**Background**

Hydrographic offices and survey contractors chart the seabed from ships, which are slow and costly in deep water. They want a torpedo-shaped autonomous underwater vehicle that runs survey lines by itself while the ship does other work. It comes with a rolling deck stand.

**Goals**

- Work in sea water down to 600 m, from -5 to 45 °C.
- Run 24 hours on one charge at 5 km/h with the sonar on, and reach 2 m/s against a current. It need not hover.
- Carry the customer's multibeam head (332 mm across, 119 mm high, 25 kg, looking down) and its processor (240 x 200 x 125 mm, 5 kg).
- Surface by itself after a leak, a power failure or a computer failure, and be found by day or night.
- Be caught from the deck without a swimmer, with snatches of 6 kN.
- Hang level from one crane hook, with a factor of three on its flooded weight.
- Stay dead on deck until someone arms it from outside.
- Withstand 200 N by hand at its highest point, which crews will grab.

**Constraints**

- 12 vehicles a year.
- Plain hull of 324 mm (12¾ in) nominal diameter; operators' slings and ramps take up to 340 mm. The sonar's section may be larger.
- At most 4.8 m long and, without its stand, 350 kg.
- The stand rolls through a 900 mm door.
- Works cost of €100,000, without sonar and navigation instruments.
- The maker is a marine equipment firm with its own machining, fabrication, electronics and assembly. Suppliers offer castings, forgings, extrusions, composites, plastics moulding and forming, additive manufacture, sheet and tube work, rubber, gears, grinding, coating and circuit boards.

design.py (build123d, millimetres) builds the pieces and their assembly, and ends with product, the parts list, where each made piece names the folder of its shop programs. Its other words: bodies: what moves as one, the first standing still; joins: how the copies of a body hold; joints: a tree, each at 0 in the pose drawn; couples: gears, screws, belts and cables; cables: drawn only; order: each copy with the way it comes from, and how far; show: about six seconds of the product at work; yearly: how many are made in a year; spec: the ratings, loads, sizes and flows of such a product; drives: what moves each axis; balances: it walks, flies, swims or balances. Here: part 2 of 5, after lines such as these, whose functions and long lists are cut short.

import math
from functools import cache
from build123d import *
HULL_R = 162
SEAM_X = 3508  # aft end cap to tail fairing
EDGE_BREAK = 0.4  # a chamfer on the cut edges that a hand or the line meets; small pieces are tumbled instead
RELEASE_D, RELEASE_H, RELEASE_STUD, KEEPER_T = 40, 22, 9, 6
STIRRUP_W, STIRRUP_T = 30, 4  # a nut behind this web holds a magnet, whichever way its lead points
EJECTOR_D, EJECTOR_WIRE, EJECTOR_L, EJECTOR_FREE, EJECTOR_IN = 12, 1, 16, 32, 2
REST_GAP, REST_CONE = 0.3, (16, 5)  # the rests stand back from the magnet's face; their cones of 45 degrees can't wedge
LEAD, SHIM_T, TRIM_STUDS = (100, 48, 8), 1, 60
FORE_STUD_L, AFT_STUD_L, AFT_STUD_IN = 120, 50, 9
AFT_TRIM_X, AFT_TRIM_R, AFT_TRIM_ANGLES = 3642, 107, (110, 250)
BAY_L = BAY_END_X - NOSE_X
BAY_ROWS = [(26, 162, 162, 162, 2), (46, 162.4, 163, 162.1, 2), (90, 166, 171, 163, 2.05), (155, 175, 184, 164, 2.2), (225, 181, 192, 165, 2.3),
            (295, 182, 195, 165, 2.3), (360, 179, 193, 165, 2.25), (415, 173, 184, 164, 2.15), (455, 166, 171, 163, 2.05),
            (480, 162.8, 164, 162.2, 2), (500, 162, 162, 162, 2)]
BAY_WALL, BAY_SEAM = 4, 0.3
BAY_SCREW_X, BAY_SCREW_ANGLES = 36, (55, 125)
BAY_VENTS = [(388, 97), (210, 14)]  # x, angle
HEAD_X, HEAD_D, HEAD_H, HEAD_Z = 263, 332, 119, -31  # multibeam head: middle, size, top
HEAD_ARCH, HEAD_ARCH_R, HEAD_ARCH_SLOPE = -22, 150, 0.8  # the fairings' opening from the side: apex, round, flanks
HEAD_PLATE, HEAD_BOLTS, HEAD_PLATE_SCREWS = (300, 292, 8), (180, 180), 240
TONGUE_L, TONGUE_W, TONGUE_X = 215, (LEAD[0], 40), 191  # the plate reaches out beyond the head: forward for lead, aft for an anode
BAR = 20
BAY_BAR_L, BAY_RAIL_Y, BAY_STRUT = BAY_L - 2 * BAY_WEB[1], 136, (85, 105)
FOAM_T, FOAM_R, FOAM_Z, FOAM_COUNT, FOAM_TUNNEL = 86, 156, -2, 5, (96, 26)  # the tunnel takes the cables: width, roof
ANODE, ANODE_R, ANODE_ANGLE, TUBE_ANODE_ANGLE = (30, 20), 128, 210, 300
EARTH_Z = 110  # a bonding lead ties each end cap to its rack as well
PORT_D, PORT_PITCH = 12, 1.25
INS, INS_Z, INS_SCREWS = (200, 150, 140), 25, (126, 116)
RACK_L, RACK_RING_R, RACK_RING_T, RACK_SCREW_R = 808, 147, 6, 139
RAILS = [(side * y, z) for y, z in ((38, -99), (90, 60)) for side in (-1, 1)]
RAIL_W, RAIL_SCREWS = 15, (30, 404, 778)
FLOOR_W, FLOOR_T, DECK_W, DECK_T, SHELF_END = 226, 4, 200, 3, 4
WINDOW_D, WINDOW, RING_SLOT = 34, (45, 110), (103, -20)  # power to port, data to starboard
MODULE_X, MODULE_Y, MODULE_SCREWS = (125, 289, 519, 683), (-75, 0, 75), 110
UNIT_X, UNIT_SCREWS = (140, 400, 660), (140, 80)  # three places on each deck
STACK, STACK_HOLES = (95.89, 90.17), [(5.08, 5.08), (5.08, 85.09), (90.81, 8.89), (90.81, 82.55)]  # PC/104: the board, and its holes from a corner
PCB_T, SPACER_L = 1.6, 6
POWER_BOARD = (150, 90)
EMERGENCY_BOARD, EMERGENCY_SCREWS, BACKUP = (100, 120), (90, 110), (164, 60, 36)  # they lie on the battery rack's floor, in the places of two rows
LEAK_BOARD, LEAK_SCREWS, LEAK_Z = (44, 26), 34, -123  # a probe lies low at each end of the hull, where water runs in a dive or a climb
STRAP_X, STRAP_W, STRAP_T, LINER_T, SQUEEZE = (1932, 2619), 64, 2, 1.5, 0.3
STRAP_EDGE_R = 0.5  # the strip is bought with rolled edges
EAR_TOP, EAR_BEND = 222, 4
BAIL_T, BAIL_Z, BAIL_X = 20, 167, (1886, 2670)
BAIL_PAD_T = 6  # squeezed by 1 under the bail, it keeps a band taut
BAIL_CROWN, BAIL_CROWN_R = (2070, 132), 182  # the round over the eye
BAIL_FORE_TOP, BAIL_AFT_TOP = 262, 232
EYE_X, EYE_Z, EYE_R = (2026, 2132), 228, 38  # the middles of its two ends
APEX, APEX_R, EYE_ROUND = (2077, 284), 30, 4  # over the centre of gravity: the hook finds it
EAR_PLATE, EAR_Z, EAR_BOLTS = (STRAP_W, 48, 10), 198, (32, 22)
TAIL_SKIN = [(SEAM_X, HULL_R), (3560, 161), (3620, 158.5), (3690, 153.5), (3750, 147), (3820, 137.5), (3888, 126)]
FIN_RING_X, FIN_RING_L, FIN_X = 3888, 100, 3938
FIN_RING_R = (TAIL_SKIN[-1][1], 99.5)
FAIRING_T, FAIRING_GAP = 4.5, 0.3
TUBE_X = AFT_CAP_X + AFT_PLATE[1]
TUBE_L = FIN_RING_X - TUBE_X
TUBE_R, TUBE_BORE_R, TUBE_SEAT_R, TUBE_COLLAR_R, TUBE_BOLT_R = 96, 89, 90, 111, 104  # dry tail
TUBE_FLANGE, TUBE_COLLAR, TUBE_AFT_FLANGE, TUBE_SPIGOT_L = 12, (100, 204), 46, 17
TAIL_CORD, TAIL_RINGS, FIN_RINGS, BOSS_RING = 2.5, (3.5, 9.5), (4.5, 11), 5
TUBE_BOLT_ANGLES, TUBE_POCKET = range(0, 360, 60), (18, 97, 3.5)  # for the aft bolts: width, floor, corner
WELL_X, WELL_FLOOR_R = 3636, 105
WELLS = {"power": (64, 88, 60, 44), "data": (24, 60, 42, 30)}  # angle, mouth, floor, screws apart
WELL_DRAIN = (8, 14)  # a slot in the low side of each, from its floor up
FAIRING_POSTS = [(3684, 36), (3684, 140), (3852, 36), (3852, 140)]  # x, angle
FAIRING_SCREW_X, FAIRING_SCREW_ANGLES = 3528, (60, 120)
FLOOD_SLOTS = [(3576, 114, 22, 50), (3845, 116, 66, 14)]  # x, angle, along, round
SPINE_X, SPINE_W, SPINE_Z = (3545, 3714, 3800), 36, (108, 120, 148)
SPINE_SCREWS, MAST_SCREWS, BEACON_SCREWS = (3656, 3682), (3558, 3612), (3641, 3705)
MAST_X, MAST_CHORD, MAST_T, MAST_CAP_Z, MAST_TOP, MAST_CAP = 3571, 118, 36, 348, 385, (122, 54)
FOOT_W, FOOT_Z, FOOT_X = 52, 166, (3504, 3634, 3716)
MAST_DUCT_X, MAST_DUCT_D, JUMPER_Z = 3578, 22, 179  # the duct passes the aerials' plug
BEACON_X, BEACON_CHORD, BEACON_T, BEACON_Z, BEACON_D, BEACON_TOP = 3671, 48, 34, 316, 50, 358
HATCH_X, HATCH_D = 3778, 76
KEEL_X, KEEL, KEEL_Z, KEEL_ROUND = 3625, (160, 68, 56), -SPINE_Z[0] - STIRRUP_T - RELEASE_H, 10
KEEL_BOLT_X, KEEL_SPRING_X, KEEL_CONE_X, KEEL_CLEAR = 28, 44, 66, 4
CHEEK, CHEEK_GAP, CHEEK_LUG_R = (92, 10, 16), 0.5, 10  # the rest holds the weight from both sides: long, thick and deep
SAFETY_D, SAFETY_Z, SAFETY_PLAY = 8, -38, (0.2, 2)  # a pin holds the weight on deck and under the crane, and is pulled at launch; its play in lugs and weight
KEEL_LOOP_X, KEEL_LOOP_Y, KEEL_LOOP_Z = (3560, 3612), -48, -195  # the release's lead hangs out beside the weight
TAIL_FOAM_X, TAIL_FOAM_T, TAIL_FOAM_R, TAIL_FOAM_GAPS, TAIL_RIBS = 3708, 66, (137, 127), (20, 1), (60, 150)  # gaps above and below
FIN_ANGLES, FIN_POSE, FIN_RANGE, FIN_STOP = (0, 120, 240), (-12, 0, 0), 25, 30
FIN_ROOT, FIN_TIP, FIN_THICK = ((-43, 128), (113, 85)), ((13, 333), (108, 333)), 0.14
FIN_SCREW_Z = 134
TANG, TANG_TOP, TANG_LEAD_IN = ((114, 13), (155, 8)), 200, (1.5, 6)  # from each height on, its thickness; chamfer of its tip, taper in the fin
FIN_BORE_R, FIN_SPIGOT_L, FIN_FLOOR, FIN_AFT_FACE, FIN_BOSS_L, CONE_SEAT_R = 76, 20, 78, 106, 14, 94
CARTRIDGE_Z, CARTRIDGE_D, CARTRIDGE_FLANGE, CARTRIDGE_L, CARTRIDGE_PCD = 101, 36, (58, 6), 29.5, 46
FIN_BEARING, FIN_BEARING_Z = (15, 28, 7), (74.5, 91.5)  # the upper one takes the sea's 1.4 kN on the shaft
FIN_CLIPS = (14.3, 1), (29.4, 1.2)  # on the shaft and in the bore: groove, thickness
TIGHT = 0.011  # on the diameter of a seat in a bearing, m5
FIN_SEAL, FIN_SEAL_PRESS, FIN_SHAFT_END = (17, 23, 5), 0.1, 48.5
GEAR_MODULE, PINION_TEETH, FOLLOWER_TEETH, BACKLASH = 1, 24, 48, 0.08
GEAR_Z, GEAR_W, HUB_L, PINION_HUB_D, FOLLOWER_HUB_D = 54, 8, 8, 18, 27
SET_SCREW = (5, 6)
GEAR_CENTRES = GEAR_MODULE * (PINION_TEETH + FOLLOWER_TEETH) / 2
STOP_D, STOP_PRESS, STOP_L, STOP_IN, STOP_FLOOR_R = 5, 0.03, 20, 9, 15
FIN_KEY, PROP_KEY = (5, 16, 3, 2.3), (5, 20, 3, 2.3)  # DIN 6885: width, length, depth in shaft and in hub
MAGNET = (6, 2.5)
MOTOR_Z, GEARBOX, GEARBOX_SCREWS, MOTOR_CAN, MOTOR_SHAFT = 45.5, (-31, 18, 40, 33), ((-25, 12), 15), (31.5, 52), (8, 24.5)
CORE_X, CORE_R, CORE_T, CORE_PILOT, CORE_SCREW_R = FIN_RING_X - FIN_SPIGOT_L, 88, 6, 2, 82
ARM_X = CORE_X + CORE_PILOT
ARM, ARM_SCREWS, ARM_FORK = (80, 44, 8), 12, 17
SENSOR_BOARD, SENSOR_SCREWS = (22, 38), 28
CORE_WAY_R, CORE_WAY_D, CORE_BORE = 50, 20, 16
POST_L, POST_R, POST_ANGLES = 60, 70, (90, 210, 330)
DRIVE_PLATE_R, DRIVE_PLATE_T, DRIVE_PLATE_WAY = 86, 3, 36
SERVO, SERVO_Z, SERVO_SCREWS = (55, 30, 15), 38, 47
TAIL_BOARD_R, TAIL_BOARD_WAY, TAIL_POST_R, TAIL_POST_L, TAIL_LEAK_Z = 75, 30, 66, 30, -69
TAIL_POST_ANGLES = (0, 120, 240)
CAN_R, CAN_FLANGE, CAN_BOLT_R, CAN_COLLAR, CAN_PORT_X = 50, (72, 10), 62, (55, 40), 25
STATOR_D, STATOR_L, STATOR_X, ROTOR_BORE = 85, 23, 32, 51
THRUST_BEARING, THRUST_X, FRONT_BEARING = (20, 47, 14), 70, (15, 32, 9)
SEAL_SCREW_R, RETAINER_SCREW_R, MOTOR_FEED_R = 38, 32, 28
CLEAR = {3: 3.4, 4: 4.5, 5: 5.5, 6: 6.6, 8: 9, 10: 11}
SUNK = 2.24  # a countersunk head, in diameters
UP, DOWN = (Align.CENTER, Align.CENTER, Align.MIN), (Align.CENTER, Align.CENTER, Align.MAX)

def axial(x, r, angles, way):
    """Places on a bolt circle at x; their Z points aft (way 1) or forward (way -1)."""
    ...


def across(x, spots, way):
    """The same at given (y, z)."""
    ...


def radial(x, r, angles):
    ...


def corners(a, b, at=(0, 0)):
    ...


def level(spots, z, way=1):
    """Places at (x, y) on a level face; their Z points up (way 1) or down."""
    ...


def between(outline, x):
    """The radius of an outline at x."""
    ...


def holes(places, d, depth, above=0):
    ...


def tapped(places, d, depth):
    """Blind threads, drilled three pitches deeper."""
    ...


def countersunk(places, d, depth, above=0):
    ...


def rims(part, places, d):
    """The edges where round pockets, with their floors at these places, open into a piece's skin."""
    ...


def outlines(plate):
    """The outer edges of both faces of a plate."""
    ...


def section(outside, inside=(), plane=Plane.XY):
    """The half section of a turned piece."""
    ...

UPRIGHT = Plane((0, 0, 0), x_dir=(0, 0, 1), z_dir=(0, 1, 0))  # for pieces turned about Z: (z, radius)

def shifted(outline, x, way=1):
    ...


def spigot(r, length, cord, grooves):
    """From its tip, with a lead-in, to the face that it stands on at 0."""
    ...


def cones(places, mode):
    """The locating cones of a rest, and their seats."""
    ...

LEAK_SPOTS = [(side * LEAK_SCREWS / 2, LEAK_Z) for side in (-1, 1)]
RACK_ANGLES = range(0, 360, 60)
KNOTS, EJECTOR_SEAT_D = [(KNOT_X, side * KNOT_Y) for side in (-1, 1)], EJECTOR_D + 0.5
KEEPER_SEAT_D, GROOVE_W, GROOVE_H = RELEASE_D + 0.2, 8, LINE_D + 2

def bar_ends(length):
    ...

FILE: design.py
HEAD_PLATE_HOLES, HEAD_HOLES = level(corners(HEAD_PLATE_SCREWS, 2 * BAY_RAIL_Y), 0, -1), level(corners(*HEAD_BOLTS), HEAD_PLATE[2])
FORE_STUDS, HEAD_ANODE = level([(-TONGUE_X, side * TRIM_STUDS / 2) for side in (-1, 1)], 0, -1), level([(TONGUE_X, 0)], 0, -1)


def make_head_plate():
    with BuildPart() as plate:
        with BuildSketch() as outline:
            Rectangle(*HEAD_PLATE[:2])
            for width, side in zip(TONGUE_W, (Align.MAX, Align.MIN)):
                Rectangle(TONGUE_L, width, align=(side, Align.CENTER))
            fillet(outline.vertices(), 10)
            Circle(85, mode=Mode.SUBTRACT)
        extrude(amount=HEAD_PLATE[2])
        holes(HEAD_HOLES, CLEAR[8], HEAD_PLATE[2])
        holes(HEAD_PLATE_HOLES, CLEAR[6], HEAD_PLATE[2])
        holes(FORE_STUDS + HEAD_ANODE, 6, HEAD_PLATE[2])
    return plate.part


SLAB_HOLES = level([(side * BAY_STRUT[0], BAY_STRUT[1]) for side in (-1, 1)], FOAM_T)


@cache
def make_foam_slab(r):
    with BuildPart() as slab:
        with BuildSketch():
            Circle(r)
            split(bisect_by=Plane.ZX.offset(FOAM_Z))
            RectangleRounded(FOAM_TUNNEL[0], 2 * FOAM_TUNNEL[1], 10, mode=Mode.SUBTRACT)
        extrude(amount=FOAM_T)
        holes(SLAB_HOLES, BAR + 0.1, FOAM_T)
    return slab.part


def bay_section(x, half, top, bottom, full, wall):
    """The port half of one row, less wall."""
    turns = [math.pi * k / 16 for k in range(17)]
    power = [1 if t <= math.pi / 2 else 2 / full for t in turns]
    points = [(-(half - wall) * abs(math.sin(t)) ** p,
               ((top if t <= math.pi / 2 else bottom) - wall) * math.copysign(abs(math.cos(t)) ** p, math.cos(t))) for t, p in zip(turns, power)]
    points[-1] = (0, wall - bottom)
    with BuildSketch(Plane.YZ.offset(x)) as row:
        with BuildLine():
            Spline(*points, tangents=[(-1, 0), (1, 0)], tangent_scalars=(1, 1))
            Line(points[-1], points[0])
        make_face()
    return row.sketch


@cache
def bay_body(wall):
    with BuildPart() as body:
        loft([bay_section(*row, wall) for row in BAY_ROWS])
    return body.part


BAY_SCREWS = [p for x in (BAY_SCREW_X + 3, BAY_L - BAY_SCREW_X - 3) for p in radial(x, HULL_R - 0.2, BAY_SCREW_ANGLES)]
BAY_VENT_HOLES = [p for x, angle in BAY_VENTS for p in radial(x, 200, [angle])]


@cache
def make_port_sonar_fairing():
    with BuildPart() as fairing:
        add(bay_body(0))
        add(bay_body(BAY_WALL), mode=Mode.SUBTRACT)
        split(bisect_by=Plane.XZ.offset(BAY_SEAM))
        with BuildSketch(Plane.XZ) as arch:
            Polygon((HEAD_X, HEAD_ARCH), *[(HEAD_X + side * BAY_L / 2, HEAD_ARCH - HEAD_ARCH_SLOPE * BAY_L / 2) for side in (-1, 1)], align=None)
            fillet(arch.vertices().sort_by(Axis.Y)[-1], HEAD_ARCH_R)
        extrude(amount=2 * HULL_R, mode=Mode.SUBTRACT)
        holes(BAY_VENT_HOLES, 14, 40)
        countersunk(BAY_SCREWS, 4, 6)
        with Locations(*BAY_SCREWS):
            Cone(SUNK * 2, SUNK * 2 + 2, 2, align=UP, mode=Mode.SUBTRACT)
    return fairing.part


def make_starboard_sonar_fairing():
    with BuildPart() as fairing:
        add(make_port_sonar_fairing())
        mirror(about=Plane.XZ, mode=Mode.REPLACE)
    return fairing.part


# ======== Racks
LEAK_THREADS = level(LEAK_SPOTS, RACK_RING_T)
RING_EARTH = level([(0, EARTH_Z)], RACK_RING_T)
RACK_RING_SCREWS = level([(RACK_SCREW_R * math.sin(math.radians(a)), RACK_SCREW_R * math.cos(math.radians(a))) for a in RACK_ANGLES], RACK_RING_T)
RACK_RING_BOLTS = level(RAILS + corners(*INS_SCREWS, (0, INS_Z)), RACK_RING_T)


@cache
def make_rack_ring():
    with BuildPart() as ring:
        with BuildSketch():
            Circle(RACK_RING_R)
            with Locations((0, INS_Z - 25)):
                RectangleRounded(90, 130, 20, mode=Mode.SUBTRACT)
            with Locations(*[(side * WINDOW[0], WINDOW[1]) for side in (-1, 1)]):
                Circle(WINDOW_D / 2, mode=Mode.SUBTRACT)
            with Locations(*[(side * RING_SLOT[0], RING_SLOT[1]) for side in (-1, 1)]):
                SlotOverall(90, 40, rotation=90, mode=Mode.SUBTRACT)
        extrude(amount=RACK_RING_T)
        holes(RACK_RING_SCREWS, CLEAR[5], RACK_RING_T)
        holes(RACK_RING_BOLTS, CLEAR[6], RACK_RING_T)
        holes(LEAK_THREADS, 3, RACK_RING_T)
        holes(RING_EARTH, 5, RACK_RING_T)
    return ring.part


RAIL_THREADS = level([(x, 0) for x in RAIL_SCREWS], BAR / 2)


@cache
def make_rack_rail():
    with BuildPart() as rail:
        Box(RACK_L, RAIL_W, BAR, align=(Align.MIN, Align.CENTER, Align.CENTER))
        tapped(bar_ends(RACK_L), 6, 16)
        tapped(RAIL_THREADS, 4, 11)
    return rail.part


FLOOR_SCREWS = level([(x, y) for x in RAIL_SCREWS for y, _ in RAILS[:2]], FLOOR_T)
DECK_SCREWS = level([(x, y) for x in RAIL_SCREWS for y, _ in RAILS[2:]], DECK_T)
MODULE_HOLES = level([(x + side * MODULE_SCREWS / 2, y) for x in MODULE_X for y in MODULE_Y for side in (-1, 1)], 0, -1)
POWER_HOLES, STACK_SPOTS = corners(*UNIT_SCREWS), [(x - STACK[0] / 2, STACK[1] / 2 - y) for x, y in STACK_HOLES]
UNIT_THREADS = [level([(middle + x, y) for x, y in spots], DECK_T) for middle, spots in zip(UNIT_X, (POWER_HOLES, STACK_SPOTS, POWER_HOLES))]
DECK_WAYS, DECK_WINDOW, DECK_WINDOW_Y = (280, 520, 768), (160, 26), 65
EMERGENCY_THREADS = level(corners(*EMERGENCY_SCREWS, (MODULE_X[3], 0)), FLOOR_T)


@cache
def make_rack_floor():
    with BuildPart() as floor:
        with BuildSketch():
            with Locations((RACK_L / 2, 0)):
                RectangleRounded(RACK_L - 2 * SHELF_END, FLOOR_W, 6)
        extrude(amount=FLOOR_T)
        holes(MODULE_HOLES, CLEAR[5], FLOOR_T)
        countersunk(FLOOR_SCREWS, 4, FLOOR_T)
        holes(EMERGENCY_THREADS, 3, FLOOR_T)
    return floor.part


@cache
def make_rack_deck():
    with BuildPart() as deck:
        with BuildSketch():
            with Locations((RACK_L / 2, 0)):
                RectangleRounded(RACK_L - 2 * SHELF_END, DECK_W, 6)
            with Locations(*[(x, 0) for x in DECK_WAYS]):
                SlotOverall(140, 40, rotation=90, mode=Mode.SUBTRACT)
            with Locations(*[(x, side * DECK_WINDOW_Y) for x in UNIT_X for side in (-1, 1)]):
                SlotOverall(*DECK_WINDOW, mode=Mode.SUBTRACT)
        extrude(amount=DECK_T)
        holes(DECK_SCREWS, CLEAR[4], DECK_T)
        holes(sum(UNIT_THREADS, []), 3, DECK_T)
    return deck.part


def bare_board(outline, screws):
    with BuildPart() as board:
        extrude(outline, PCB_T)
        holes(level(screws, PCB_T), 3.2, PCB_T)
    return board.part


LEAK_HOLES, SENSOR_HOLES = [(x, 0) for x, _ in LEAK_SPOTS], [(0, side * SENSOR_SCREWS / 2) for side in (-1, 1)]
TAIL_HOLES = [(TAIL_POST_R * math.sin(math.radians(a)), TAIL_POST_R * math.cos(math.radians(a))) for a in TAIL_POST_ANGLES]


def make_power_board():
    return bare_board(Rectangle(*POWER_BOARD), POWER_HOLES)


def make_emergency_board():
    return bare_board(Rectangle(*EMERGENCY_BOARD), corners(*EMERGENCY_SCREWS))


@cache
def make_leak_board():
    return bare_board(Rectangle(*LEAK_BOARD), LEAK_HOLES)


@cache
def make_angle_sensor_board():
    return bare_board(Rectangle(*SENSOR_BOARD), SENSOR_HOLES)


def make_tail_board():
    return bare_board(Circle(TAIL_BOARD_R) - Circle(TAIL_BOARD_WAY / 2), TAIL_HOLES)


# ======== Bail
BAIL_HOLES = level([spot for x in STRAP_X for spot in corners(*EAR_BOLTS, (x - STRAP_X[0], EAR_Z))], BAIL_T)


def bail_eye():
    """Two round ends and the apex, with the tangents between them."""
    rounds = [(Vector(x - STRAP_X[0], z), r) for x, z, r in ((EYE_X[0], EYE_Z, EYE_R), (EYE_X[1], EYE_Z, EYE_R), (APEX[0], APEX[1] - APEX_R, APEX_R))]
    with BuildSketch() as eye:
        with BuildLine():
            flanks = []
            for (a, ra), (b, rb) in zip(rounds, rounds[1:] + rounds[:1]):
                out = (b - a).normalized().rotate(Axis.Z, -math.degrees(math.acos((ra - rb) / (b - a).length)))
                flanks.append(Line(a + out * ra, b + out * rb))
            for before, after in zip(flanks, flanks[1:] + flanks[:1]):
                TangentArc(before @ 1, after @ 0, tangent=before % 1)
        make_face()
    return eye.sketch


def make_bail():
    fore, aft, middle = (x - STRAP_X[0] for x in (*BAIL_X, BAIL_CROWN[0]))
    with BuildPart() as bail:
        with BuildSketch() as side:
            with BuildLine():
                crown = CenterArc((middle, BAIL_CROWN[1]), BAIL_CROWN_R, 82, 26)
                Polyline(crown @ 1, (fore, BAIL_FORE_TOP), (fore, BAIL_Z), (aft, BAIL_Z), (aft, BAIL_AFT_TOP), crown @ 0)
            make_face()
            fillet([v for v in side.vertices() if v.Y < BAIL_FORE_TOP + 1], 14)
        extrude(amount=BAIL_T)
        chamfer(outlines(bail), EDGE_BREAK)
        extrude(bail_eye(), BAIL_T, mode=Mode.SUBTRACT)
        fillet([edge for face in bail.faces().filter_by(Plane.XY) for edge in face.inner_wires()[0].edges()], EYE_ROUND)
        holes(BAIL_HOLES, CLEAR[8], BAIL_T)
    return bail.part


LINER_R = HULL_R - SQUEEZE
STRAP_R = LINER_R + LINER_T
EAR_BEND_Y, EAR_BEND_Z = BAIL_T / 2 + STRAP_T + EAR_BEND, EAR_Z - EAR_PLATE[1] / 2 + EAR_BEND  # an ear bends round its plate's lower edge
EAR_RUN = math.sqrt(EAR_BEND_Y**2 + EAR_BEND_Z**2 - (STRAP_R + STRAP_T + EAR_BEND) ** 2)  # straight, from there to the hull
EAR_TURN = math.degrees(math.atan2(EAR_BEND_Y, EAR_BEND_Z) + math.atan2(EAR_RUN, STRAP_R + STRAP_T + EAR_BEND))  # where it meets the hull
EAR_HOLES = [Pos(x, -BAIL_T / 2 - STRAP_T, z) * Rot(90, 0, 0) for x, z in corners(*EAR_BOLTS, (0, EAR_Z))]


@cache
def make_bail_band():
    with BuildPart() as band:
        with BuildSketch(Plane.YZ):
            with BuildLine():
                for r, y in ((STRAP_R, BAIL_T / 2), (STRAP_R + STRAP_T, BAIL_T / 2 + STRAP_T)):
                    hoop = CenterArc((0, 0), r, 90 + EAR_TURN, 360 - 2 * EAR_TURN)
                    for side, end, heading in ((-1, hoop @ 0, -(hoop % 0)), (1, hoop @ 1, hoop % 1)):
                        straight = Line(end, end + heading * EAR_RUN)
                        RadiusArc(straight @ 1, (side * y, EAR_BEND_Z), side * (EAR_BEND_Y - y))
                        Line((side * y, EAR_BEND_Z), (side * y, EAR_TOP))
                for side in (-1, 1):
                    Line((side * BAIL_T / 2, EAR_TOP), (side * (BAIL_T / 2 + STRAP_T), EAR_TOP))
            make_face()
        extrude(amount=STRAP_W / 2, both=True)
        fillet([edge for face in band.faces().filter_by(Plane.YZ) for edge in face.edges() if edge.center().Z < EAR_TOP - 1], STRAP_EDGE_R)
        holes(EAR_HOLES, CLEAR[8], BAIL_T + 2 * STRAP_T)
    return band.part


@cache
def make_bail_pad():
    with BuildPart() as pad:
        with BuildSketch():
            RectangleRounded(STRAP_W, BAIL_T, 2)
        extrude(amount=BAIL_PAD_T)
    return pad.part


@cache
def make_band_liner():  # keeps the steel off the aluminium
    with BuildPart() as liner:
        with BuildSketch(Plane.XZ.rotated((EAR_TURN, 0, 0))):
            with Locations((0, LINER_R + LINER_T / 2)):
                Rectangle(STRAP_W, LINER_T)
        revolve(axis=Axis.X, revolution_arc=360 - 2 * EAR_TURN)
    return liner.part


@cache
def make_ear_plate():
    with BuildPart() as plate:
        with BuildSketch():
            RectangleRounded(*EAR_PLATE[:2], 5)
            with Locations(*corners(*EAR_BOLTS)):
                Circle(CLEAR[8] / 2, mode=Mode.SUBTRACT)
        extrude(amount=EAR_PLATE[2])
        fillet(plate.faces().sort_by(Axis.Z)[0].outer_wire().edges(), EAR_BEND)
    return plate.part


# ======== Tail
TUBE = spigot(TUBE_R - 0.05, TUBE_SPIGOT_L, TAIL_CORD, TAIL_RINGS) + [
    (0, TUBE_COLLAR_R), (TUBE_FLANGE, TUBE_COLLAR_R), (TUBE_FLANGE, TUBE_R), (TUBE_COLLAR[0], TUBE_R), (TUBE_COLLAR[0], TUBE_COLLAR_R),
    (TUBE_COLLAR[1], TUBE_COLLAR_R), (TUBE_COLLAR[1], TUBE_R),
    (TUBE_L - TUBE_AFT_FLANGE, TUBE_R), (TUBE_L - TUBE_AFT_FLANGE, TUBE_COLLAR_R), (TUBE_L, TUBE_COLLAR_R)], [
    (-TUBE_SPIGOT_L, TUBE_BORE_R), (TUBE_L - 30, TUBE_BORE_R), (TUBE_L - 29, TUBE_SEAT_R), (TUBE_L - 2.5, TUBE_SEAT_R), (TUBE_L, TUBE_SEAT_R + 0.9)]
TUBE_FORE_HOLES, TUBE_AFT_HOLES = axial(0, TUBE_BOLT_R, TUBE_BOLT_ANGLES, -1), axial(TUBE_L, TUBE_BOLT_R, TUBE_BOLT_ANGLES, 1)
TUBE_WELLS = {name: radial(WELL_X - TUBE_X, WELL_FLOOR_R, [well[0]])[0] for name, well in WELLS.items()}
WELL_THREADS = {name: [TUBE_WELLS[name] * Pos(side * well[3] / 2, 0, 0) for side in (-1, 1)] for name, well in WELLS.items()}
TUBE_POST_THREADS = [p for side in (1, -1) for x, angle in FAIRING_POSTS for p in radial(x - TUBE_X, TUBE_COLLAR_R, [side * angle])]
TUBE_SPINE_THREADS = level([(x - TUBE_X, 0) for x in SPINE_SCREWS], SPINE_Z[0])
RELEASE_SEAT, TUBE_ANODE = (radial(KEEL_X - TUBE_X, SPINE_Z[0], [angle]) for angle in (180, TUBE_ANODE_ANGLE))
KEEL_THREADS, NUT_POCKET = [RELEASE_SEAT[0] * Pos(side * KEEL_BOLT_X, 0, 0) for side in (-1, 1)], (14, 6)
AFT_TRIM_SEATS = radial(AFT_TRIM_X - TUBE_X, AFT_TRIM_R, AFT_TRIM_ANGLES)
AFT_STUDS = [seat * Pos(side * TRIM_STUDS / 2, 0, 0) for seat in AFT_TRIM_SEATS for side in (-1, 1)]
TUBE_POCKETS, COLLAR_THREAD_L = radial(TUBE_L - TUBE_FLANGE, TUBE_POCKET[1], TUBE_BOLT_ANGLES), 11.5


def make_tail_tube():
    with BuildPart() as tube:
        revolve(section(*TUBE), Axis.X)
        with Locations(*radial(sum(TUBE_COLLAR) / 2, SPINE_Z[0], (0, 180)), *AFT_TRIM_SEATS):  # flats for the mast spine, the release and the lead
            Box(TUBE_COLLAR[1] - TUBE_COLLAR[0], TUBE_R, 10, align=UP, mode=Mode.SUBTRACT)
        for name, well in WELLS.items():
            holes([TUBE_WELLS[name]], well[2] + 1, 0, 10)
            holes([TUBE_WELLS[name]], PORT_D, WELL_FLOOR_R - TUBE_BORE_R + 1)
            tapped(WELL_THREADS[name], 3, 8)
        holes(TUBE_ANODE, ANODE[0] + 2, 0, 10)
        holes(RELEASE_SEAT, *NUT_POCKET)
        tapped(TUBE_SPINE_THREADS + TUBE_ANODE, 6, COLLAR_THREAD_L)
        tapped(AFT_STUDS, 6, AFT_STUD_IN + 1.5)
        tapped(KEEL_THREADS, 5, 11)
        tapped(TUBE_POST_THREADS, 5, 12)
        holes(TUBE_FORE_HOLES + TUBE_AFT_HOLES, CLEAR[6], TUBE_FLANGE)
        for place in TUBE_POCKETS:
            with BuildSketch(Plane(place)):
                RectangleRounded(TUBE_AFT_FLANGE, TUBE_POCKET[0], TUBE_POCKET[2], align=(Align.MAX, Align.CENTER))
            extrude(amount=TUBE_COLLAR_R - TUBE_R, mode=Mode.SUBTRACT)
    return tube.part


@cache
def tail_body(under):
    """All that lies more than `under` below the tail's skin, about the seam."""
    with BuildPart() as body:
        with BuildSketch():
            with BuildLine():
                skin = Spline(*[(x - SEAM_X, r - under) for x, r in TAIL_SKIN])
                Polyline(skin @ 1, (FIN_RING_X - SEAM_X, 0), (0, 0), skin @ 0)
            make_face()
        revolve(axis=Axis.X)
    return body.part.rotate(Axis.X, 200)


TAIL_SCREW_R, POST_SEAT_R = between(TAIL_SKIN, FAIRING_SCREW_X) - 0.4, TUBE_COLLAR_R + 6
TAIL_FOAM_STATIONS, REST_W = (TAIL_FOAM_X, TAIL_FOAM_X + TAIL_FOAM_T), KEEL[1] + 2 * (CHEEK_GAP + CHEEK[1])

def tail_fairing(side):
    """The port (side 1) or starboard half."""
    posts = [p for x, angle in FAIRING_POSTS for p in radial(x - SEAM_X, POST_SEAT_R, [side * angle])]
    with BuildPart() as room:
        add(tail_body(FAIRING_T))
        holes(posts, 18, 12, 60)
        for x, r in zip(TAIL_FOAM_STATIONS, TAIL_FOAM_R):  # two ribs carry the foam
            with Locations(*radial(x - SEAM_X, r - 2, [side * a for a in TAIL_RIBS])):
                Box(TAIL_FOAM_T, 10, HULL_R, align=(Align.MIN, Align.CENTER, Align.MIN), mode=Mode.SUBTRACT)
            with BuildSketch(Plane.YZ.offset(x - SEAM_X)):
                Circle(r + 0.1)
            extrude(amount=TAIL_FOAM_T)
        with BuildSketch(Plane.YZ):
            Circle(TUBE_COLLAR_R)
        extrude(amount=FIN_RING_X - SEAM_X)
    with BuildPart() as fairing:
        add(tail_body(0))
        add(room.part, mode=Mode.SUBTRACT)
        with Locations((FAIRING_GAP, -side * FAIRING_GAP, 0)):
            Box(FIN_RING_X - SEAM_X - 2 * FAIRING_GAP, HULL_R, 3 * HULL_R, align=(Align.MIN, Align.MAX if side > 0 else Align.MIN, Align.CENTER),
                mode=Mode.INTERSECT)
        with BuildSketch(Plane.XY.offset(SPINE_Z[1])):  # for the masts and the hatch
            with Locations(((SPINE_X[0] + SPINE_X[1]) / 2 - SEAM_X, 0)):
                Rectangle(SPINE_X[1] - SPINE_X[0] + 1, SPINE_W + 1)
            with Locations((HATCH_X - SEAM_X, 0)):
                Circle(HATCH_D / 2 + 0.5)
        extrude(amount=HULL_R, mode=Mode.SUBTRACT)
        with BuildSketch(Plane.XY.offset(KEEL_Z)):
            with Locations((KEEL_X - SEAM_X, 0)):
                SlotOverall(KEEL[0] + 2 * KEEL_CLEAR, KEEL[1] + 2 * KEEL_CLEAR)
                RectangleRounded(CHEEK[0] + KEEL_CLEAR, REST_W + KEEL_CLEAR, KEEL_CLEAR / 2)
            if side > 0:  # for the release's lead
                with Locations((sum(KEEL_LOOP_X) / 2 - SEAM_X, KEEL_LOOP_Y / 2)):
                    RectangleRounded(KEEL_LOOP_X[1] - KEEL_LOOP_X[0] + 10, 10 - KEEL_LOOP_Y, 5)
        extrude(amount=-HULL_R, mode=Mode.SUBTRACT)
        for x, angle, along, around in FLOOD_SLOTS:
            with BuildSketch(Plane(radial(x - SEAM_X, POST_SEAT_R, [side * angle])[0])):
                RectangleRounded(along, around, 4)
            extrude(amount=HULL_R, mode=Mode.SUBTRACT)
        for x, angle, around in ((SEAM_X, 14, 36), (FIN_RING_X, 38, 36)):  # air vents at its two ends
            with Locations(*radial(x - SEAM_X, POST_SEAT_R, [side * angle])):
                Box(16, around, HULL_R, align=UP, mode=Mode.SUBTRACT)
        holes(posts, 11, 0, 60)
        holes(posts, CLEAR[5], 12)
        countersunk(radial(FAIRING_SCREW_X - SEAM_X, TAIL_SCREW_R, [side * a for a in FAIRING_SCREW_ANGLES]), 5, 8, 2)
        if side > 0:
            for angle, mouth, _, _ in WELLS.values():
                holes(radial(WELL_X - SEAM_X, HULL_R, [angle]), mouth + 1, 30)
    return fairing.part


def make_port_tail_fairing():
    return tail_fairing(1)


def make_starboard_tail_fairing():
    return tail_fairing(-1)


@cache
def make_tail_foam(r):
    with BuildPart() as foam:
        with BuildSketch():
            Circle(r)
            Circle(TUBE_R + 1, mode=Mode.SUBTRACT)
            for gap, end in zip(TAIL_FOAM_GAPS, (Align.MIN, Align.MAX)):
                Rectangle(2 * gap, r, align=(Align.CENTER, end), mode=Mode.SUBTRACT)
            split(bisect_by=Plane.YZ)
        extrude(amount=TAIL_FOAM_T)
    return foam.part


WELL_T = 4


def well(angle, mouth, floor, screws):
    """A cup from the tail tube's seat out to the skin."""
    low, high, top = 6.5, 11.5, HULL_R - WELL_FLOOR_R  # it widens just over the collar, which leaves room for fingers round the cap
    with BuildPart() as cup:
        revolve(section([(0, floor / 2), (low, floor / 2), (high, mouth / 2), (top, mouth / 2)],
                        [(0, 11.5), (WELL_T, 11.5), (WELL_T, floor / 2 - 2), (low + 2.5, floor / 2 - 2), (high + 2.5, mouth / 2 - 3), (top, mouth / 2 - 3)],
                        UPRIGHT), Axis.Z)
        add(Pos(SEAM_X - WELL_X, 0, -WELL_FLOOR_R) * tail_body(0), mode=Mode.INTERSECT)
        with Locations((0, 0, WELL_T)):
            Box(WELL_DRAIN[0], mouth, WELL_DRAIN[1], align=(Align.CENTER, Align.MAX, Align.MIN), mode=Mode.SUBTRACT)
        countersunk(level([(side * screws / 2, 0) for side in (-1, 1)], WELL_T), 3, WELL_T)
    return cup.part


def make_power_well():
    return well(*WELLS["power"])


def make_data_well():
    return well(*WELLS["data"])


def on_spine(xs, z, way=1):
    return level([(x - SPINE_X[0], 0) for x in xs], z, way)


SPINE_L, SPINE_NOSE_L = SPINE_X[2] - SPINE_X[0], TUBE_X + TUBE_COLLAR[0] - SPINE_X[0]
SPINE_NOSE_Z, SPINE_BOLT_Z, MAST_BOLT_Z = 134, 119, 142
SPINE_BOLTS, SPINE_BEACON_THREADS, SPINE_HATCH_THREAD = on_spine(SPINE_SCREWS, SPINE_Z[2]), on_spine(BEACON_SCREWS, SPINE_Z[2]), on_spine([HATCH_X],
    SPINE_Z[1])
SPINE_MAST_HOLES, SPINE_DUCT = on_spine(MAST_SCREWS, MAST_BOLT_Z, -1), on_spine([MAST_DUCT_X], SPINE_Z[2])


def make_mast_spine():
    step = SPINE_X[1] - SPINE_X[0]
    with BuildPart() as spine:
        with BuildSketch(Plane.XZ):
            Polygon((0, SPINE_NOSE_Z), (SPINE_NOSE_L, SPINE_NOSE_Z), (SPINE_NOSE_L, SPINE_Z[0]), (SPINE_L, SPINE_Z[0]), (SPINE_L, SPINE_Z[1]),
                    (step, SPINE_Z[1]),
                    (step, SPINE_Z[2]), (0, SPINE_Z[2]), align=None)
        extrude(amount=SPINE_W / 2, both=True)
        holes(SPINE_BOLTS, CLEAR[6], 40)
        holes(SPINE_BOLTS, 11, SPINE_Z[2] - SPINE_BOLT_Z)
        holes(SPINE_MAST_HOLES, CLEAR[6], 10)
        holes(SPINE_MAST_HOLES, 11, 0, 40)
        holes(SPINE_DUCT, MAST_DUCT_D, 20)
        tapped(SPINE_BEACON_THREADS, 5, 14)
        holes(SPINE_HATCH_THREAD, 5, SPINE_Z[1] - SPINE_Z[0])
    return spine.part


def mast_foot(fore, aft, x):
    """A foot that follows the skin and reaches through it to the spine, about x."""
    with BuildPart() as foot:
        with BuildSketch(Plane.XY.offset(SPINE_Z[2])):
            with Locations(((fore + aft) / 2 - x, 0)):
                RectangleRounded(aft - fore - 0.6, FOOT_W, 12)
        extrude(amount=FOOT_Z - SPINE_Z[2])
        add(Pos(SEAM_X - x, 0, 0) * tail_body(-0.6), mode=Mode.SUBTRACT)
        with BuildSketch(Plane.YZ.offset(SEAM_X - x)):
            Circle(HULL_R + 0.6)
        extrude(amount=-20, mode=Mode.SUBTRACT)
        with Locations((max(fore + 1, SPINE_X[0]) - x, 0, SPINE_Z[2])):
            Box(min(aft - 3, SPINE_X[1]) - max(fore + 1, SPINE_X[0]), SPINE_W - 2, FOOT_Z - SPINE_Z[2] - 1, align=(Align.MIN, Align.CENTER, Align.MIN))
    return foot.part


MAST_WALL, MAST_SHELF, JUMPER_D = 5, 8, 8  # the strobe's plug of 6 passes


def make_mast():
    with BuildPart() as mast:
        add(mast_foot(FOOT_X[0], FOOT_X[1], MAST_X))
        with BuildSketch(Plane.XY.offset(FOOT_Z)):
            Ellipse(MAST_CHORD / 2, MAST_T / 2)
        extrude(amount=MAST_CAP_Z - MAST_SHELF - FOOT_Z)
        with BuildSketch(Plane.XY.offset(MAST_CAP_Z - MAST_SHELF)):  # it flares into the aerials' shelf
            Ellipse(MAST_CHORD / 2, MAST_T / 2)
        with BuildSketch(Plane.XY.offset(MAST_CAP_Z)):
            Ellipse(MAST_CAP[0] / 2, MAST_CAP[1] / 2)
        loft()
        with BuildSketch(Plane.XY.offset(MAST_CAP_Z)):  # lip for the cap
            Ellipse(MAST_CAP[0] / 2 - 3.2, MAST_CAP[1] / 2 - 3.2)
        extrude(amount=5)
        holes(level([(MAST_DUCT_X - MAST_X, 0)], MAST_CAP_Z + 5), MAST_DUCT_D, MAST_CAP_Z)
        with Locations((0, 0, MAST_CAP_Z + 5)):  # the cap floods and drains through the duct
            Box(MAST_CAP[0] - 18, 4, 3, align=DOWN, mode=Mode.SUBTRACT)
        holes([Pos(MAST_CHORD / 2, 0, JUMPER_Z) * Rot(0, 90, 0)], JUMPER_D, MAST_CHORD / 2 - 5)
        holes(level([(x - MAST_X, 0) for x in MAST_SCREWS], SPINE_Z[2], -1), 7, 16)  # for inserts
    return mast.part


def make_mast_cap():
    height = MAST_TOP - MAST_CAP_Z
    with BuildPart() as cap:
        with BuildSketch():
            Ellipse(MAST_CAP[0] / 2, MAST_CAP[1] / 2)
        extrude(amount=height)
        fillet(cap.edges().sort_by(Axis.Z)[-1], 4)
        with BuildSketch():
            Ellipse(MAST_CAP[0] / 2 - 3, MAST_CAP[1] / 2 - 3)
        extrude(amount=height - MAST_WALL, mode=Mode.SUBTRACT)
        holes(level([(MAST_CAP[0] / 2 - 14, 0)], height), 3, MAST_WALL)  # air vent
    return cap.part


BEACON_HOLES = level([(x - BEACON_X, 0) for x in BEACON_SCREWS], FOOT_Z)
BEACON_STEM = 16, 14


def make_beacon_post():
    with BuildPart() as post:
        add(mast_foot(FOOT_X[1], FOOT_X[2], BEACON_X))
        with BuildSketch(Plane.XY.offset(FOOT_Z)):
            Ellipse(BEACON_CHORD / 2, BEACON_T / 2)
        extrude(amount=BEACON_Z - 16 - FOOT_Z)
        with BuildSketch(Plane.XY.offset(BEACON_Z - 16)):
            Ellipse(BEACON_CHORD / 2, BEACON_T / 2)
        with BuildSketch(Plane.XY.offset(BEACON_Z)):
            Circle(BEACON_CHORD / 2)
        loft()
        holes(level([(0, 0)], BEACON_Z), BEACON_STEM[0] + 0.3, BEACON_Z - FOOT_Z - 4)
        holes([Pos(-BEACON_CHORD / 2, 0, JUMPER_Z) * Rot(0, -90, 0)], JUMPER_D, BEACON_CHORD / 2)
        holes(BEACON_HOLES, CLEAR[5], FOOT_Z - SPINE_Z[2])
    return post.part


HATCH_SCREW_Z = between(TAIL_SKIN, HATCH_X) - 1


def make_tail_hatch():  # blanks the seat of an upward transducer
    with BuildPart() as hatch:
        with Locations((0, 0, SPINE_Z[1])):
            Cylinder(HATCH_D / 2, 40, align=UP)
        add(Pos(SEAM_X - HATCH_X, 0, 0) * tail_body(FAIRING_T), mode=Mode.SUBTRACT)
        with Locations((0, 0, SPINE_Z[1])):
            Cylinder(SPINE_W / 2 - 2, 40, align=UP)
        add(Pos(SEAM_X - HATCH_X, 0, 0) * tail_body(0), mode=Mode.INTERSECT)
        countersunk(level([(0, 0)], HATCH_SCREW_Z), 5, 30, 3)
    return hatch.part


KEEL_SPRINGS, KEEL_CONES = ([(side * x, 0) for side in (-1, 1)] for x in (KEEL_SPRING_X, KEEL_CONE_X))
REST_H, KEEPER_LEAD_IN = RELEASE_H + STIRRUP_T, 1
KEEL_BOLTS, KEEL_MAGNET = level([(side * KEEL_BOLT_X, 0) for side in (-1, 1)], REST_H - 11, -1), level([(0, 0)], RELEASE_H, -1)
KEEL_KEEPER = level([(0, 0)], 0)


def safety_hole(width):
    """Across the weight or its rest, from starboard."""
    return [Pos(0, width / 2, SAFETY_Z) * Rot(-90, 0, 0)]


def make_drop_weight():
    with BuildPart() as weight:
        with BuildSketch():
            SlotOverall(*KEEL[:2])
        extrude(amount=-KEEL[2])
        fillet(weight.edges().group_by(Axis.Z)[0], KEEL_ROUND)
        holes(KEEL_KEEPER, KEEPER_SEAT_D, KEEPER_T)
        with Locations(*KEEL_KEEPER):  # keeps the paint away from the magnet's rim
            Cone(KEEPER_SEAT_D / 2, KEEPER_SEAT_D / 2 + KEEPER_LEAD_IN, KEEPER_LEAD_IN, align=DOWN, mode=Mode.SUBTRACT)
        holes(level(KEEL_SPRINGS, 0), EJECTOR_SEAT_D, EJECTOR_IN)
        cones(level(KEEL_CONES, 0, -1), Mode.SUBTRACT)
        holes(safety_hole(KEEL[1]), SAFETY_D + SAFETY_PLAY[1], KEEL[1])
    return weight.part


def make_weight_rest():  # carries the magnet, and keeps the weight square on it
    length, _, depth = CHEEK
    inner, foot = KEEL[1] / 2 + CHEEK_GAP, SAFETY_Z - CHEEK_LUG_R
    flank = [(length / 2, REST_H), (length / 2, -depth), (2 * CHEEK_LUG_R, -depth - CHEEK_LUG_R), (CHEEK_LUG_R, SAFETY_Z)]
    room = [(inner, REST_GAP), (inner, foot + 4), (inner + 1.5, foot)]  # with a lead-in
    with BuildPart() as rest:
        with BuildSketch(Plane.XZ):
            Polygon(*flank[::-1], *[(-x, z) for x, z in flank], align=None)
            with Locations((0, SAFETY_Z)):
                Circle(CHEEK_LUG_R)
        extrude(amount=REST_W / 2, both=True)
        with BuildSketch(Plane.YZ):
            Polygon(*room[::-1], *[(-y, z) for y, z in room], align=None)
        extrude(amount=length, both=True, mode=Mode.SUBTRACT)
        with BuildSketch(Plane.XY.offset(REST_GAP)):
            SlotOverall(*KEEL[:2])
        extrude(amount=REST_H - REST_GAP)
        holes(KEEL_MAGNET, RELEASE_D + 1, 0, RELEASE_H)
        Box(STIRRUP_W, REST_W, RELEASE_H, align=(Align.CENTER, Align.MAX, Align.MIN), mode=Mode.SUBTRACT)  # for the magnet's lead
        holes(KEEL_MAGNET, CLEAR[6], STIRRUP_T)
        cones(level(KEEL_CONES, REST_GAP, -1), Mode.ADD)
        holes(level(KEEL_SPRINGS, 0, -1), EJECTOR_SEAT_D, EJECTOR_L - EJECTOR_IN)
        holes(KEEL_BOLTS, CLEAR[5], REST_H)
        holes(KEEL_BOLTS, 10, 0, REST_H)
        holes(safety_hole(REST_W), SAFETY_D + SAFETY_PLAY[0], REST_W)
    return rest.part


# ======== Fin ring and its drives
FIN_AT = FIN_X - FIN_RING_X
FIN_BOSS_R, FIN_BOSS_END, FRONT_SEAT_R = STATOR_D / 2 - 0.01, FIN_AFT_FACE + FIN_BOSS_L, FRONT_BEARING[1] / 2 + 0.01  # that bearing floats
FIN_RING_SKIN = [(0.5, FIN_RING_R[0]), (FIN_RING_L, FIN_RING_R[1])]
FIN_HOUSING = spigot(TUBE_SEAT_R - 0.05, FIN_SPIGOT_L, TAIL_CORD, FIN_RINGS) + [
    (0, FIN_RING_R[0] - 0.5), FIN_RING_SKIN[0], (FIN_RING_L - EDGE_BREAK, between(FIN_RING_SKIN, FIN_RING_L - EDGE_BREAK)),
    (FIN_RING_L, FIN_RING_R[1] - EDGE_BREAK), (FIN_RING_L, CONE_SEAT_R), (FIN_AFT_FACE - 0.5, CONE_SEAT_R), (FIN_AFT_FACE, CONE_SEAT_R - 0.5)] + shifted(
    spigot(FIN_BOSS_R, FIN_BOSS_L, TAIL_CORD, (BOSS_RING,)), FIN_AFT_FACE, -1), [
    (-FIN_SPIGOT_L, FIN_BORE_R + 0.6), (0.6 - FIN_SPIGOT_L, FIN_BORE_R), (FIN_FLOOR, FIN_BORE_R), (FIN_FLOOR, 0), (FIN_BOSS_END - 12, 0),
    (FIN_BOSS_END - 12, 13), (FIN_BOSS_END - 10.5, 13),
    (FIN_BOSS_END - 10.5, FRONT_SEAT_R), (FIN_BOSS_END - 0.5, FRONT_SEAT_R), (FIN_BOSS_END, FRONT_SEAT_R + 0.5)]
CARTRIDGE_SEATS = radial(FIN_AT, CARTRIDGE_Z, FIN_ANGLES)
CARTRIDGE_SPOTS = corners(CARTRIDGE_PCD / math.sqrt(2), CARTRIDGE_PCD / math.sqrt(2))
CARTRIDGE_THREADS = [[seat * p for p in level(CARTRIDGE_SPOTS, 0)] for seat in CARTRIDGE_SEATS]
FIN_TUBE_THREADS, FIN_CAN_THREADS = axial(0, TUBE_BOLT_R, TUBE_BOLT_ANGLES, -1), axial(FIN_AFT_FACE, CAN_BOLT_R, range(30, 360, 60), 1)
CORE_THREADS = axial(-FIN_SPIGOT_L, CORE_SCREW_R, FIN_ANGLES, -1)
STOP_SEATS = axial(FIN_FLOOR, GEAR_Z + HUB_L + GEAR_W / 2, FIN_ANGLES, -1)
MOTOR_FEED = axial(FIN_FLOOR, MOTOR_FEED_R, [180], -1)
CARTRIDGE_SPOT_D, CARTRIDGE_BORE_L, CARTRIDGE_LEAD_IN = CARTRIDGE_FLANGE[0] + 0.6, CARTRIDGE_Z - FIN_BORE_R + 3, 1


def make_fin_housing():
    with BuildPart() as housing:
        revolve(section(*FIN_HOUSING), Axis.X)
        holes(CARTRIDGE_SEATS, CARTRIDGE_SPOT_D, 0, 30)
        chamfer(rims(housing, CARTRIDGE_SEATS, CARTRIDGE_SPOT_D), EDGE_BREAK)
        holes(CARTRIDGE_SEATS, CARTRIDGE_D, CARTRIDGE_BORE_L)
        with Locations(*CARTRIDGE_SEATS):  # lead-in for the O-ring
            Cone(CARTRIDGE_D / 2, CARTRIDGE_D / 2 + CARTRIDGE_LEAD_IN, CARTRIDGE_LEAD_IN, align=DOWN, mode=Mode.SUBTRACT)
        tapped(sum(CARTRIDGE_THREADS, []) + CORE_THREADS, 4, 12)
        tapped(FIN_TUBE_THREADS + FIN_CAN_THREADS, 6, 15)
        holes(STOP_SEATS, STOP_D - STOP_PRESS, STOP_IN + 1.5)
        holes(MOTOR_FEED, PORT_D, FIN_BOSS_END - FIN_FLOOR)
    return housing.part


BEARING_TOP, CLIP_TOP = FIN_BEARING_Z[1] + FIN_BEARING[2] - CARTRIDGE_Z, FIN_BEARING_Z[0] - CARTRIDGE_Z
CARTRIDGE_CORD, CARTRIDGE_RING = 2, 9
RACE_R, CLIP_R, LAND_R, CLIP_GROOVE = FIN_BEARING[1] / 2, FIN_CLIPS[1][0] / 2, FIN_SEAL[0] / 2 + 0.15, CLIP_TOP - FIN_CLIPS[1][1] - 0.1
CARTRIDGE = spigot(CARTRIDGE_D / 2 - 0.02, CARTRIDGE_L, CARTRIDGE_CORD, (CARTRIDGE_RING,)) + [
    (0, CARTRIDGE_FLANGE[0] / 2), (CARTRIDGE_FLANGE[1] - 0.5, CARTRIDGE_FLANGE[0] / 2), (CARTRIDGE_FLANGE[1], CARTRIDGE_FLANGE[0] / 2 - 0.5)], [
    (-CARTRIDGE_L, RACE_R + 0.4), (0.4 - CARTRIDGE_L, RACE_R), (CLIP_GROOVE, RACE_R), (CLIP_GROOVE, CLIP_R), (CLIP_TOP, CLIP_R), (CLIP_TOP, RACE_R),
    (BEARING_TOP, RACE_R), (BEARING_TOP, RACE_R - 1.8), (BEARING_TOP + 1, RACE_R - 1.8), (BEARING_TOP + 1, LAND_R),
    (CARTRIDGE_FLANGE[1] - FIN_SEAL[2], LAND_R), (CARTRIDGE_FLANGE[1] - FIN_SEAL[2], FIN_SEAL[1] / 2), (CARTRIDGE_FLANGE[1] - 0.4, FIN_SEAL[1] / 2),
    (CARTRIDGE_FLANGE[1], FIN_SEAL[1] / 2 + 0.4)]
CARTRIDGE_HOLES = level(CARTRIDGE_SPOTS, CARTRIDGE_FLANGE[1])


@cache
def make_fin_cartridge():
    with BuildPart() as cartridge:
        revolve(section(*CARTRIDGE, UPRIGHT), Axis.Z)
        countersunk(CARTRIDGE_HOLES, 4, CARTRIDGE_FLANGE[1])
    return cartridge.part


SLEEVE_L, SLEEVE_R = FIN_BEARING_Z[1] - FIN_BEARING_Z[0] - FIN_BEARING[2], RACE_R - 0.1
SLEEVE = [(0, SLEEVE_R - 0.3), (0.3, SLEEVE_R), (SLEEVE_L - 0.3, SLEEVE_R), (SLEEVE_L, SLEEVE_R - 0.3)], [(0, RACE_R - 2), (SLEEVE_L, RACE_R - 2)]


@cache
def make_bearing_spacer():  # faced at assembly to take up the end play
    with BuildPart() as spacer:
        revolve(section(*SLEEVE, UPRIGHT), Axis.Z)
    return spacer.part


FIN_SHOULDER_Z, FIN_CLIP_Z, FIN_SEAT_Z = FIN_BEARING_Z[1] + FIN_BEARING[2], FIN_BEARING_Z[0] - FIN_CLIPS[0][1], FIN_BEARING_Z[0] + 0.1
GEAR_SEAT_R, FIN_SEAT_R, TRACK_R = FIN_BEARING[0] / 2 - 0.01, (FIN_BEARING[0] + TIGHT) / 2, FIN_SEAL[0] / 2
FIN_SHAFT = [(FIN_SHAFT_END, GEAR_SEAT_R - 0.6), (FIN_SHAFT_END + 0.6, GEAR_SEAT_R), (FIN_CLIP_Z, GEAR_SEAT_R), (FIN_CLIP_Z, FIN_CLIPS[0][0] / 2),
             (FIN_SEAT_Z, FIN_CLIPS[0][0] / 2), (FIN_SEAT_Z, FIN_SEAT_R), (FIN_SHOULDER_Z, FIN_SEAT_R), (FIN_SHOULDER_Z, TRACK_R - 0.3),
             (FIN_SHOULDER_Z + 1.5, TRACK_R), (TANG_TOP - 1, TRACK_R), (TANG_TOP, TRACK_R - 1)], ()
FIN_KEY_SEAT = Pos(FIN_BEARING[0] / 2 - FIN_KEY[2], 0, GEAR_Z + FIN_KEY[1] / 2) * Rot(0, 90, 0)
MAGNET_SEAT, TANG_THREAD = level([(0, 0)], FIN_SHAFT_END, -1), [Pos(0, -TANG[0][1] / 2, FIN_SCREW_Z) * Rot(90, 0, 0)]


@cache
def make_fin_shaft():
    with BuildPart() as shaft:
        revolve(section(*FIN_SHAFT, UPRIGHT), Axis.Z)
        for z, thick in TANG:
            with Locations(*[(0, side * thick, z) for side in (-1, 1)]):
                Box(2 * FIN_SEAL[0], thick, TANG_TOP, align=UP, mode=Mode.SUBTRACT)
        with Locations(*[Pos(0, side * TANG[1][1] / 2, TANG_TOP) * Rot(45, 0, 0) for side in (-1, 1)]):
            Box(2 * FIN_SEAL[0], *[TANG_LEAD_IN[0] * math.sqrt(2)] * 2, mode=Mode.SUBTRACT)
        with BuildSketch(Plane(FIN_KEY_SEAT)):
            SlotOverall(FIN_KEY[1], FIN_KEY[0])
        extrude(amount=FIN_KEY[0], mode=Mode.SUBTRACT)
        holes(MAGNET_SEAT, MAGNET[0] + 0.1, MAGNET[1])
        holes(TANG_THREAD, 5, TANG[0][1])
    return shaft.part


def gear_teeth(teeth):
    """Involute teeth of 20 degrees, one of them on +X."""
    pitch = GEAR_MODULE * teeth / 2
    base, root, tip = pitch * math.cos(math.radians(20)), pitch - 1.25 * GEAR_MODULE, pitch + GEAR_MODULE

    def flank(r, k, side):
        rolled = [math.tan(a) - a for a in (math.acos(min(base / v, 1)) for v in (pitch, r))]
        turn = 2 * math.pi * k / teeth + side * ((math.pi * GEAR_MODULE / 2 - BACKLASH) / (2 * pitch) + rolled[0] - rolled[1])
        return r * math.cos(turn), r * math.sin(turn)

    with BuildSketch(Plane.XY.offset(HUB_L)) as wheel:
        with BuildLine():
            for k in range(teeth):
                ThreePointArc(*[flank(r, k, -1) for r in (root, pitch, tip)])
                RadiusArc(flank(tip, k, -1), flank(tip, k, 1), -tip)
                ThreePointArc(*[flank(r, k, 1) for r in (tip, pitch, root)])
                Line(flank(root, k, 1), flank(root, k + 1, -1))
        make_face()
    return wheel.sketch


def gear_blank(teeth, hub, bore):
    tip, length = GEAR_MODULE * (teeth + 2) / 2, HUB_L + GEAR_W
    return [(0, hub / 2), (HUB_L, hub / 2), (HUB_L, tip), (length, tip)], [(0, bore / 2 + 0.4), (0.4, bore / 2), (length - 0.4, bore / 2),
        (length, bore / 2 + 0.4)]


def gear(teeth, hub, bore):
    with BuildPart() as wheel:
        extrude(gear_teeth(teeth), GEAR_W)
        Cylinder(hub / 2, HUB_L, align=UP)
        revolve(section(gear_blank(teeth, hub, bore)[1], (), UPRIGHT), Axis.Z, mode=Mode.SUBTRACT)
        holes(set_screw_at(hub), SET_SCREW[0], hub / 2 - 2)
    return wheel.part


def set_screw_at(hub):
    return across(-hub / 2, [(0, HUB_L / 2)], -1)


@cache
def make_fin_pinion():
    return gear(PINION_TEETH, PINION_HUB_D, MOTOR_SHAFT[0])


def stop_gap():
    """The follower's gap; its flanks meet the stop pin at FIN_STOP each way."""
    with BuildSketch(Plane.XY.offset(HUB_L)) as gap:
        behind = STOP_D / 2 / math.sin(math.radians(FIN_STOP))
        reach = 3 * STOP_FLOOR_R
        Polygon((-behind, 0), *[(reach - behind, side * reach * math.tan(math.radians(FIN_STOP))) for side in (-1, 1)], align=None)
        Circle(STOP_FLOOR_R, mode=Mode.SUBTRACT)
        fillet(gap.vertices().group_by(Axis.X)[0], 1.8)
    return gap.sketch


@cache
def make_fin_follower():
    with BuildPart() as follower:
        add(gear(FOLLOWER_TEETH, FOLLOWER_HUB_D, FIN_BEARING[0]))
        extrude(stop_gap(), GEAR_W, mode=Mode.SUBTRACT)
        Box(FIN_BEARING[0] / 2 + FIN_KEY[3], FIN_KEY[0], HUB_L + GEAR_W, align=(Align.MIN, Align.CENTER, Align.MIN), mode=Mode.SUBTRACT)
    return follower.part


def foil(nose, chord, thick, plane):
    """A symmetric four-digit section with a blunt trailing edge."""
    along = (0.02, 0.07, 0.16, 0.3, 0.5, 0.75, 1)
    half = [5 * thick * (0.2969 * math.sqrt(s) - 0.126 * s - 0.3516 * s**2 + 0.2843 * s**3 - 0.1036 * s**4) + 0.6 * s for s in along]
    side = [(nose + s * chord, h) for s, h in zip(along, half)]
    with BuildSketch(plane) as face:
        with BuildLine():
            curve = Spline(*side[::-1], (nose, 0), *[(x, -y) for x, y in side])
            Line(curve @ 1, curve @ 0)
        make_face()
    return face.sketch


FIN_HEAD_Y = 10.4
FIN_SCREW = Pos(0, -FIN_HEAD_Y, FIN_SCREW_Z) * Rot(90, 0, 0)


@cache
def make_fin():
    (root_nose, root_tail), (tip_nose, tip_tail) = FIN_ROOT, FIN_TIP
    nose = root_nose[0] + (tip_nose[0] - root_nose[0]) * (root_tail[1] - root_nose[1]) / (tip_nose[1] - root_nose[1])  # the leading edge, carried down to the root's lowest point
    chords = root_tail[0] - nose, tip_tail[0] - tip_nose[0]
    with BuildPart() as fin:
        loft([foil(x, chord, FIN_THICK * chord, Plane.XY.offset(z)) for x, chord, z in zip((nose, tip_nose[0]), chords, (root_tail[1], tip_nose[1]))],
             ruled=True)
        split(bisect_by=Plane((root_nose[0], 0, root_nose[1]), z_dir=(root_nose[1] - root_tail[1] - 0.5, 0, root_tail[0] - root_nose[0])))  # the root follows the cone
        (_, thick), (step, thin) = TANG
        flank = [(thick / 2 + 0.15, 0), (thick / 2 + 0.15, step + 1), (thin / 2 + 0.15, step + 1 + TANG_LEAD_IN[1]), (thin / 2 + 0.15, TANG_TOP + 1)]
        with BuildSketch(Plane.YZ):
            Polygon(*flank, *[(-y, z) for y, z in flank[::-1]], align=None)
        extrude(amount=FIN_SEAL[0] / 2 + 0.2, both=True, mode=Mode.SUBTRACT)
        holes(level([(0, 0)], TANG[0][0] + 2), FIN_SEAL[0] + 0.6, 10)
        countersunk([FIN_SCREW], 5, FIN_HEAD_Y, 3)
    return fin.part


CORE = [(-CORE_T, CORE_R), (0, CORE_R), (0, FIN_BORE_R - 0.03), (CORE_PILOT - 0.5, FIN_BORE_R - 0.03),
        (CORE_PILOT, FIN_BORE_R - 0.5)], [(-CORE_T, CORE_BORE / 2), (CORE_PILOT, CORE_BORE / 2)]
CORE_HOLES, CORE_POST_THREADS = axial(-CORE_T, CORE_SCREW_R, FIN_ANGLES, -1), axial(-CORE_T, POST_R, POST_ANGLES, -1)
CORE_ARM_HOLES = [Rot(a, 0, 0) * p for a in FIN_ANGLES
                  for p in across(-CORE_T, [(side * ARM_SCREWS / 2, MOTOR_Z + ARM[2] / 2 + 0.5) for side in (-1, 1)], -1)]
CORE_CANS, CORE_WAYS = axial(-CORE_T, MOTOR_Z - GEARBOX[3] / 2, FIN_ANGLES, -1), axial(-CORE_T, CORE_WAY_R, [a + 60 for a in FIN_ANGLES], -1)
CORE_CAN_D = MOTOR_CAN[0] + 1


def make_core_plate():
    with BuildPart() as plate:
        revolve(section(*CORE), Axis.X)
        for places, d in ((CORE_HOLES + CORE_ARM_HOLES, CLEAR[4]), (CORE_POST_THREADS, 4), (CORE_CANS, CORE_CAN_D), (CORE_WAYS, CORE_WAY_D)):
            holes(places, d, CORE_T + CORE_PILOT)
    return plate.part


ARM_FIN_X = FIN_X - ARM_X
ARM_MOTOR_X = ARM_FIN_X - GEAR_CENTRES
GEARBOX_SPOTS = [(x, side * GEARBOX_SCREWS[1]) for x in GEARBOX_SCREWS[0] for side in (-1, 1)]
ARM_HOLES, ARM_BUSH = level([(ARM_MOTOR_X + x, y) for x, y in GEARBOX_SPOTS], ARM[2]), level([(ARM_MOTOR_X, 0)], ARM[2])
ARM_THREADS = across(0, [(side * ARM_SCREWS / 2, ARM[2] / 2 + 0.5) for side in (-1, 1)], -1)
ARM_SENSOR_THREADS = level([(ARM_FIN_X + x, y) for x, y in SENSOR_HOLES], ARM[2])
BUSH = 13, 2  # the gearbox's pilot


@cache
def make_actuator_plate():
    with BuildPart() as plate:
        with BuildSketch():
            Rectangle(*ARM[:2], align=(Align.MIN, Align.CENTER))
            with Locations((ARM[0], 0)):
                SlotCenterToCenter(2 * (ARM[0] - ARM_FIN_X + 3), ARM_FORK, mode=Mode.SUBTRACT)
        extrude(amount=ARM[2])
        holes(ARM_BUSH, BUSH[0], ARM[2])
        countersunk(ARM_HOLES, 4, ARM[2])
        holes(ARM_SENSOR_THREADS, 3, ARM[2])
        tapped(ARM_THREADS, 4, 10)
    return plate.part


def polar(r, angles):
    """Spots on a plate that faces forward: its X points to port and its Y up."""
    return [(r * math.sin(math.radians(a)), r * math.cos(math.radians(a))) for a in angles]


DRIVE_PLATE_HOLES = level(polar(POST_R, POST_ANGLES), DRIVE_PLATE_T)
SERVO_SPOTS, TAIL_LEAK_SPOTS = [(side * SERVO_SCREWS / 2, SERVO_Z) for side in (-1, 1)], [(x, y + TAIL_LEAK_Z) for x, y in LEAK_HOLES]
DRIVE_PLATE_THREADS = level(TAIL_HOLES + SERVO_SPOTS + TAIL_LEAK_SPOTS, DRIVE_PLATE_T)
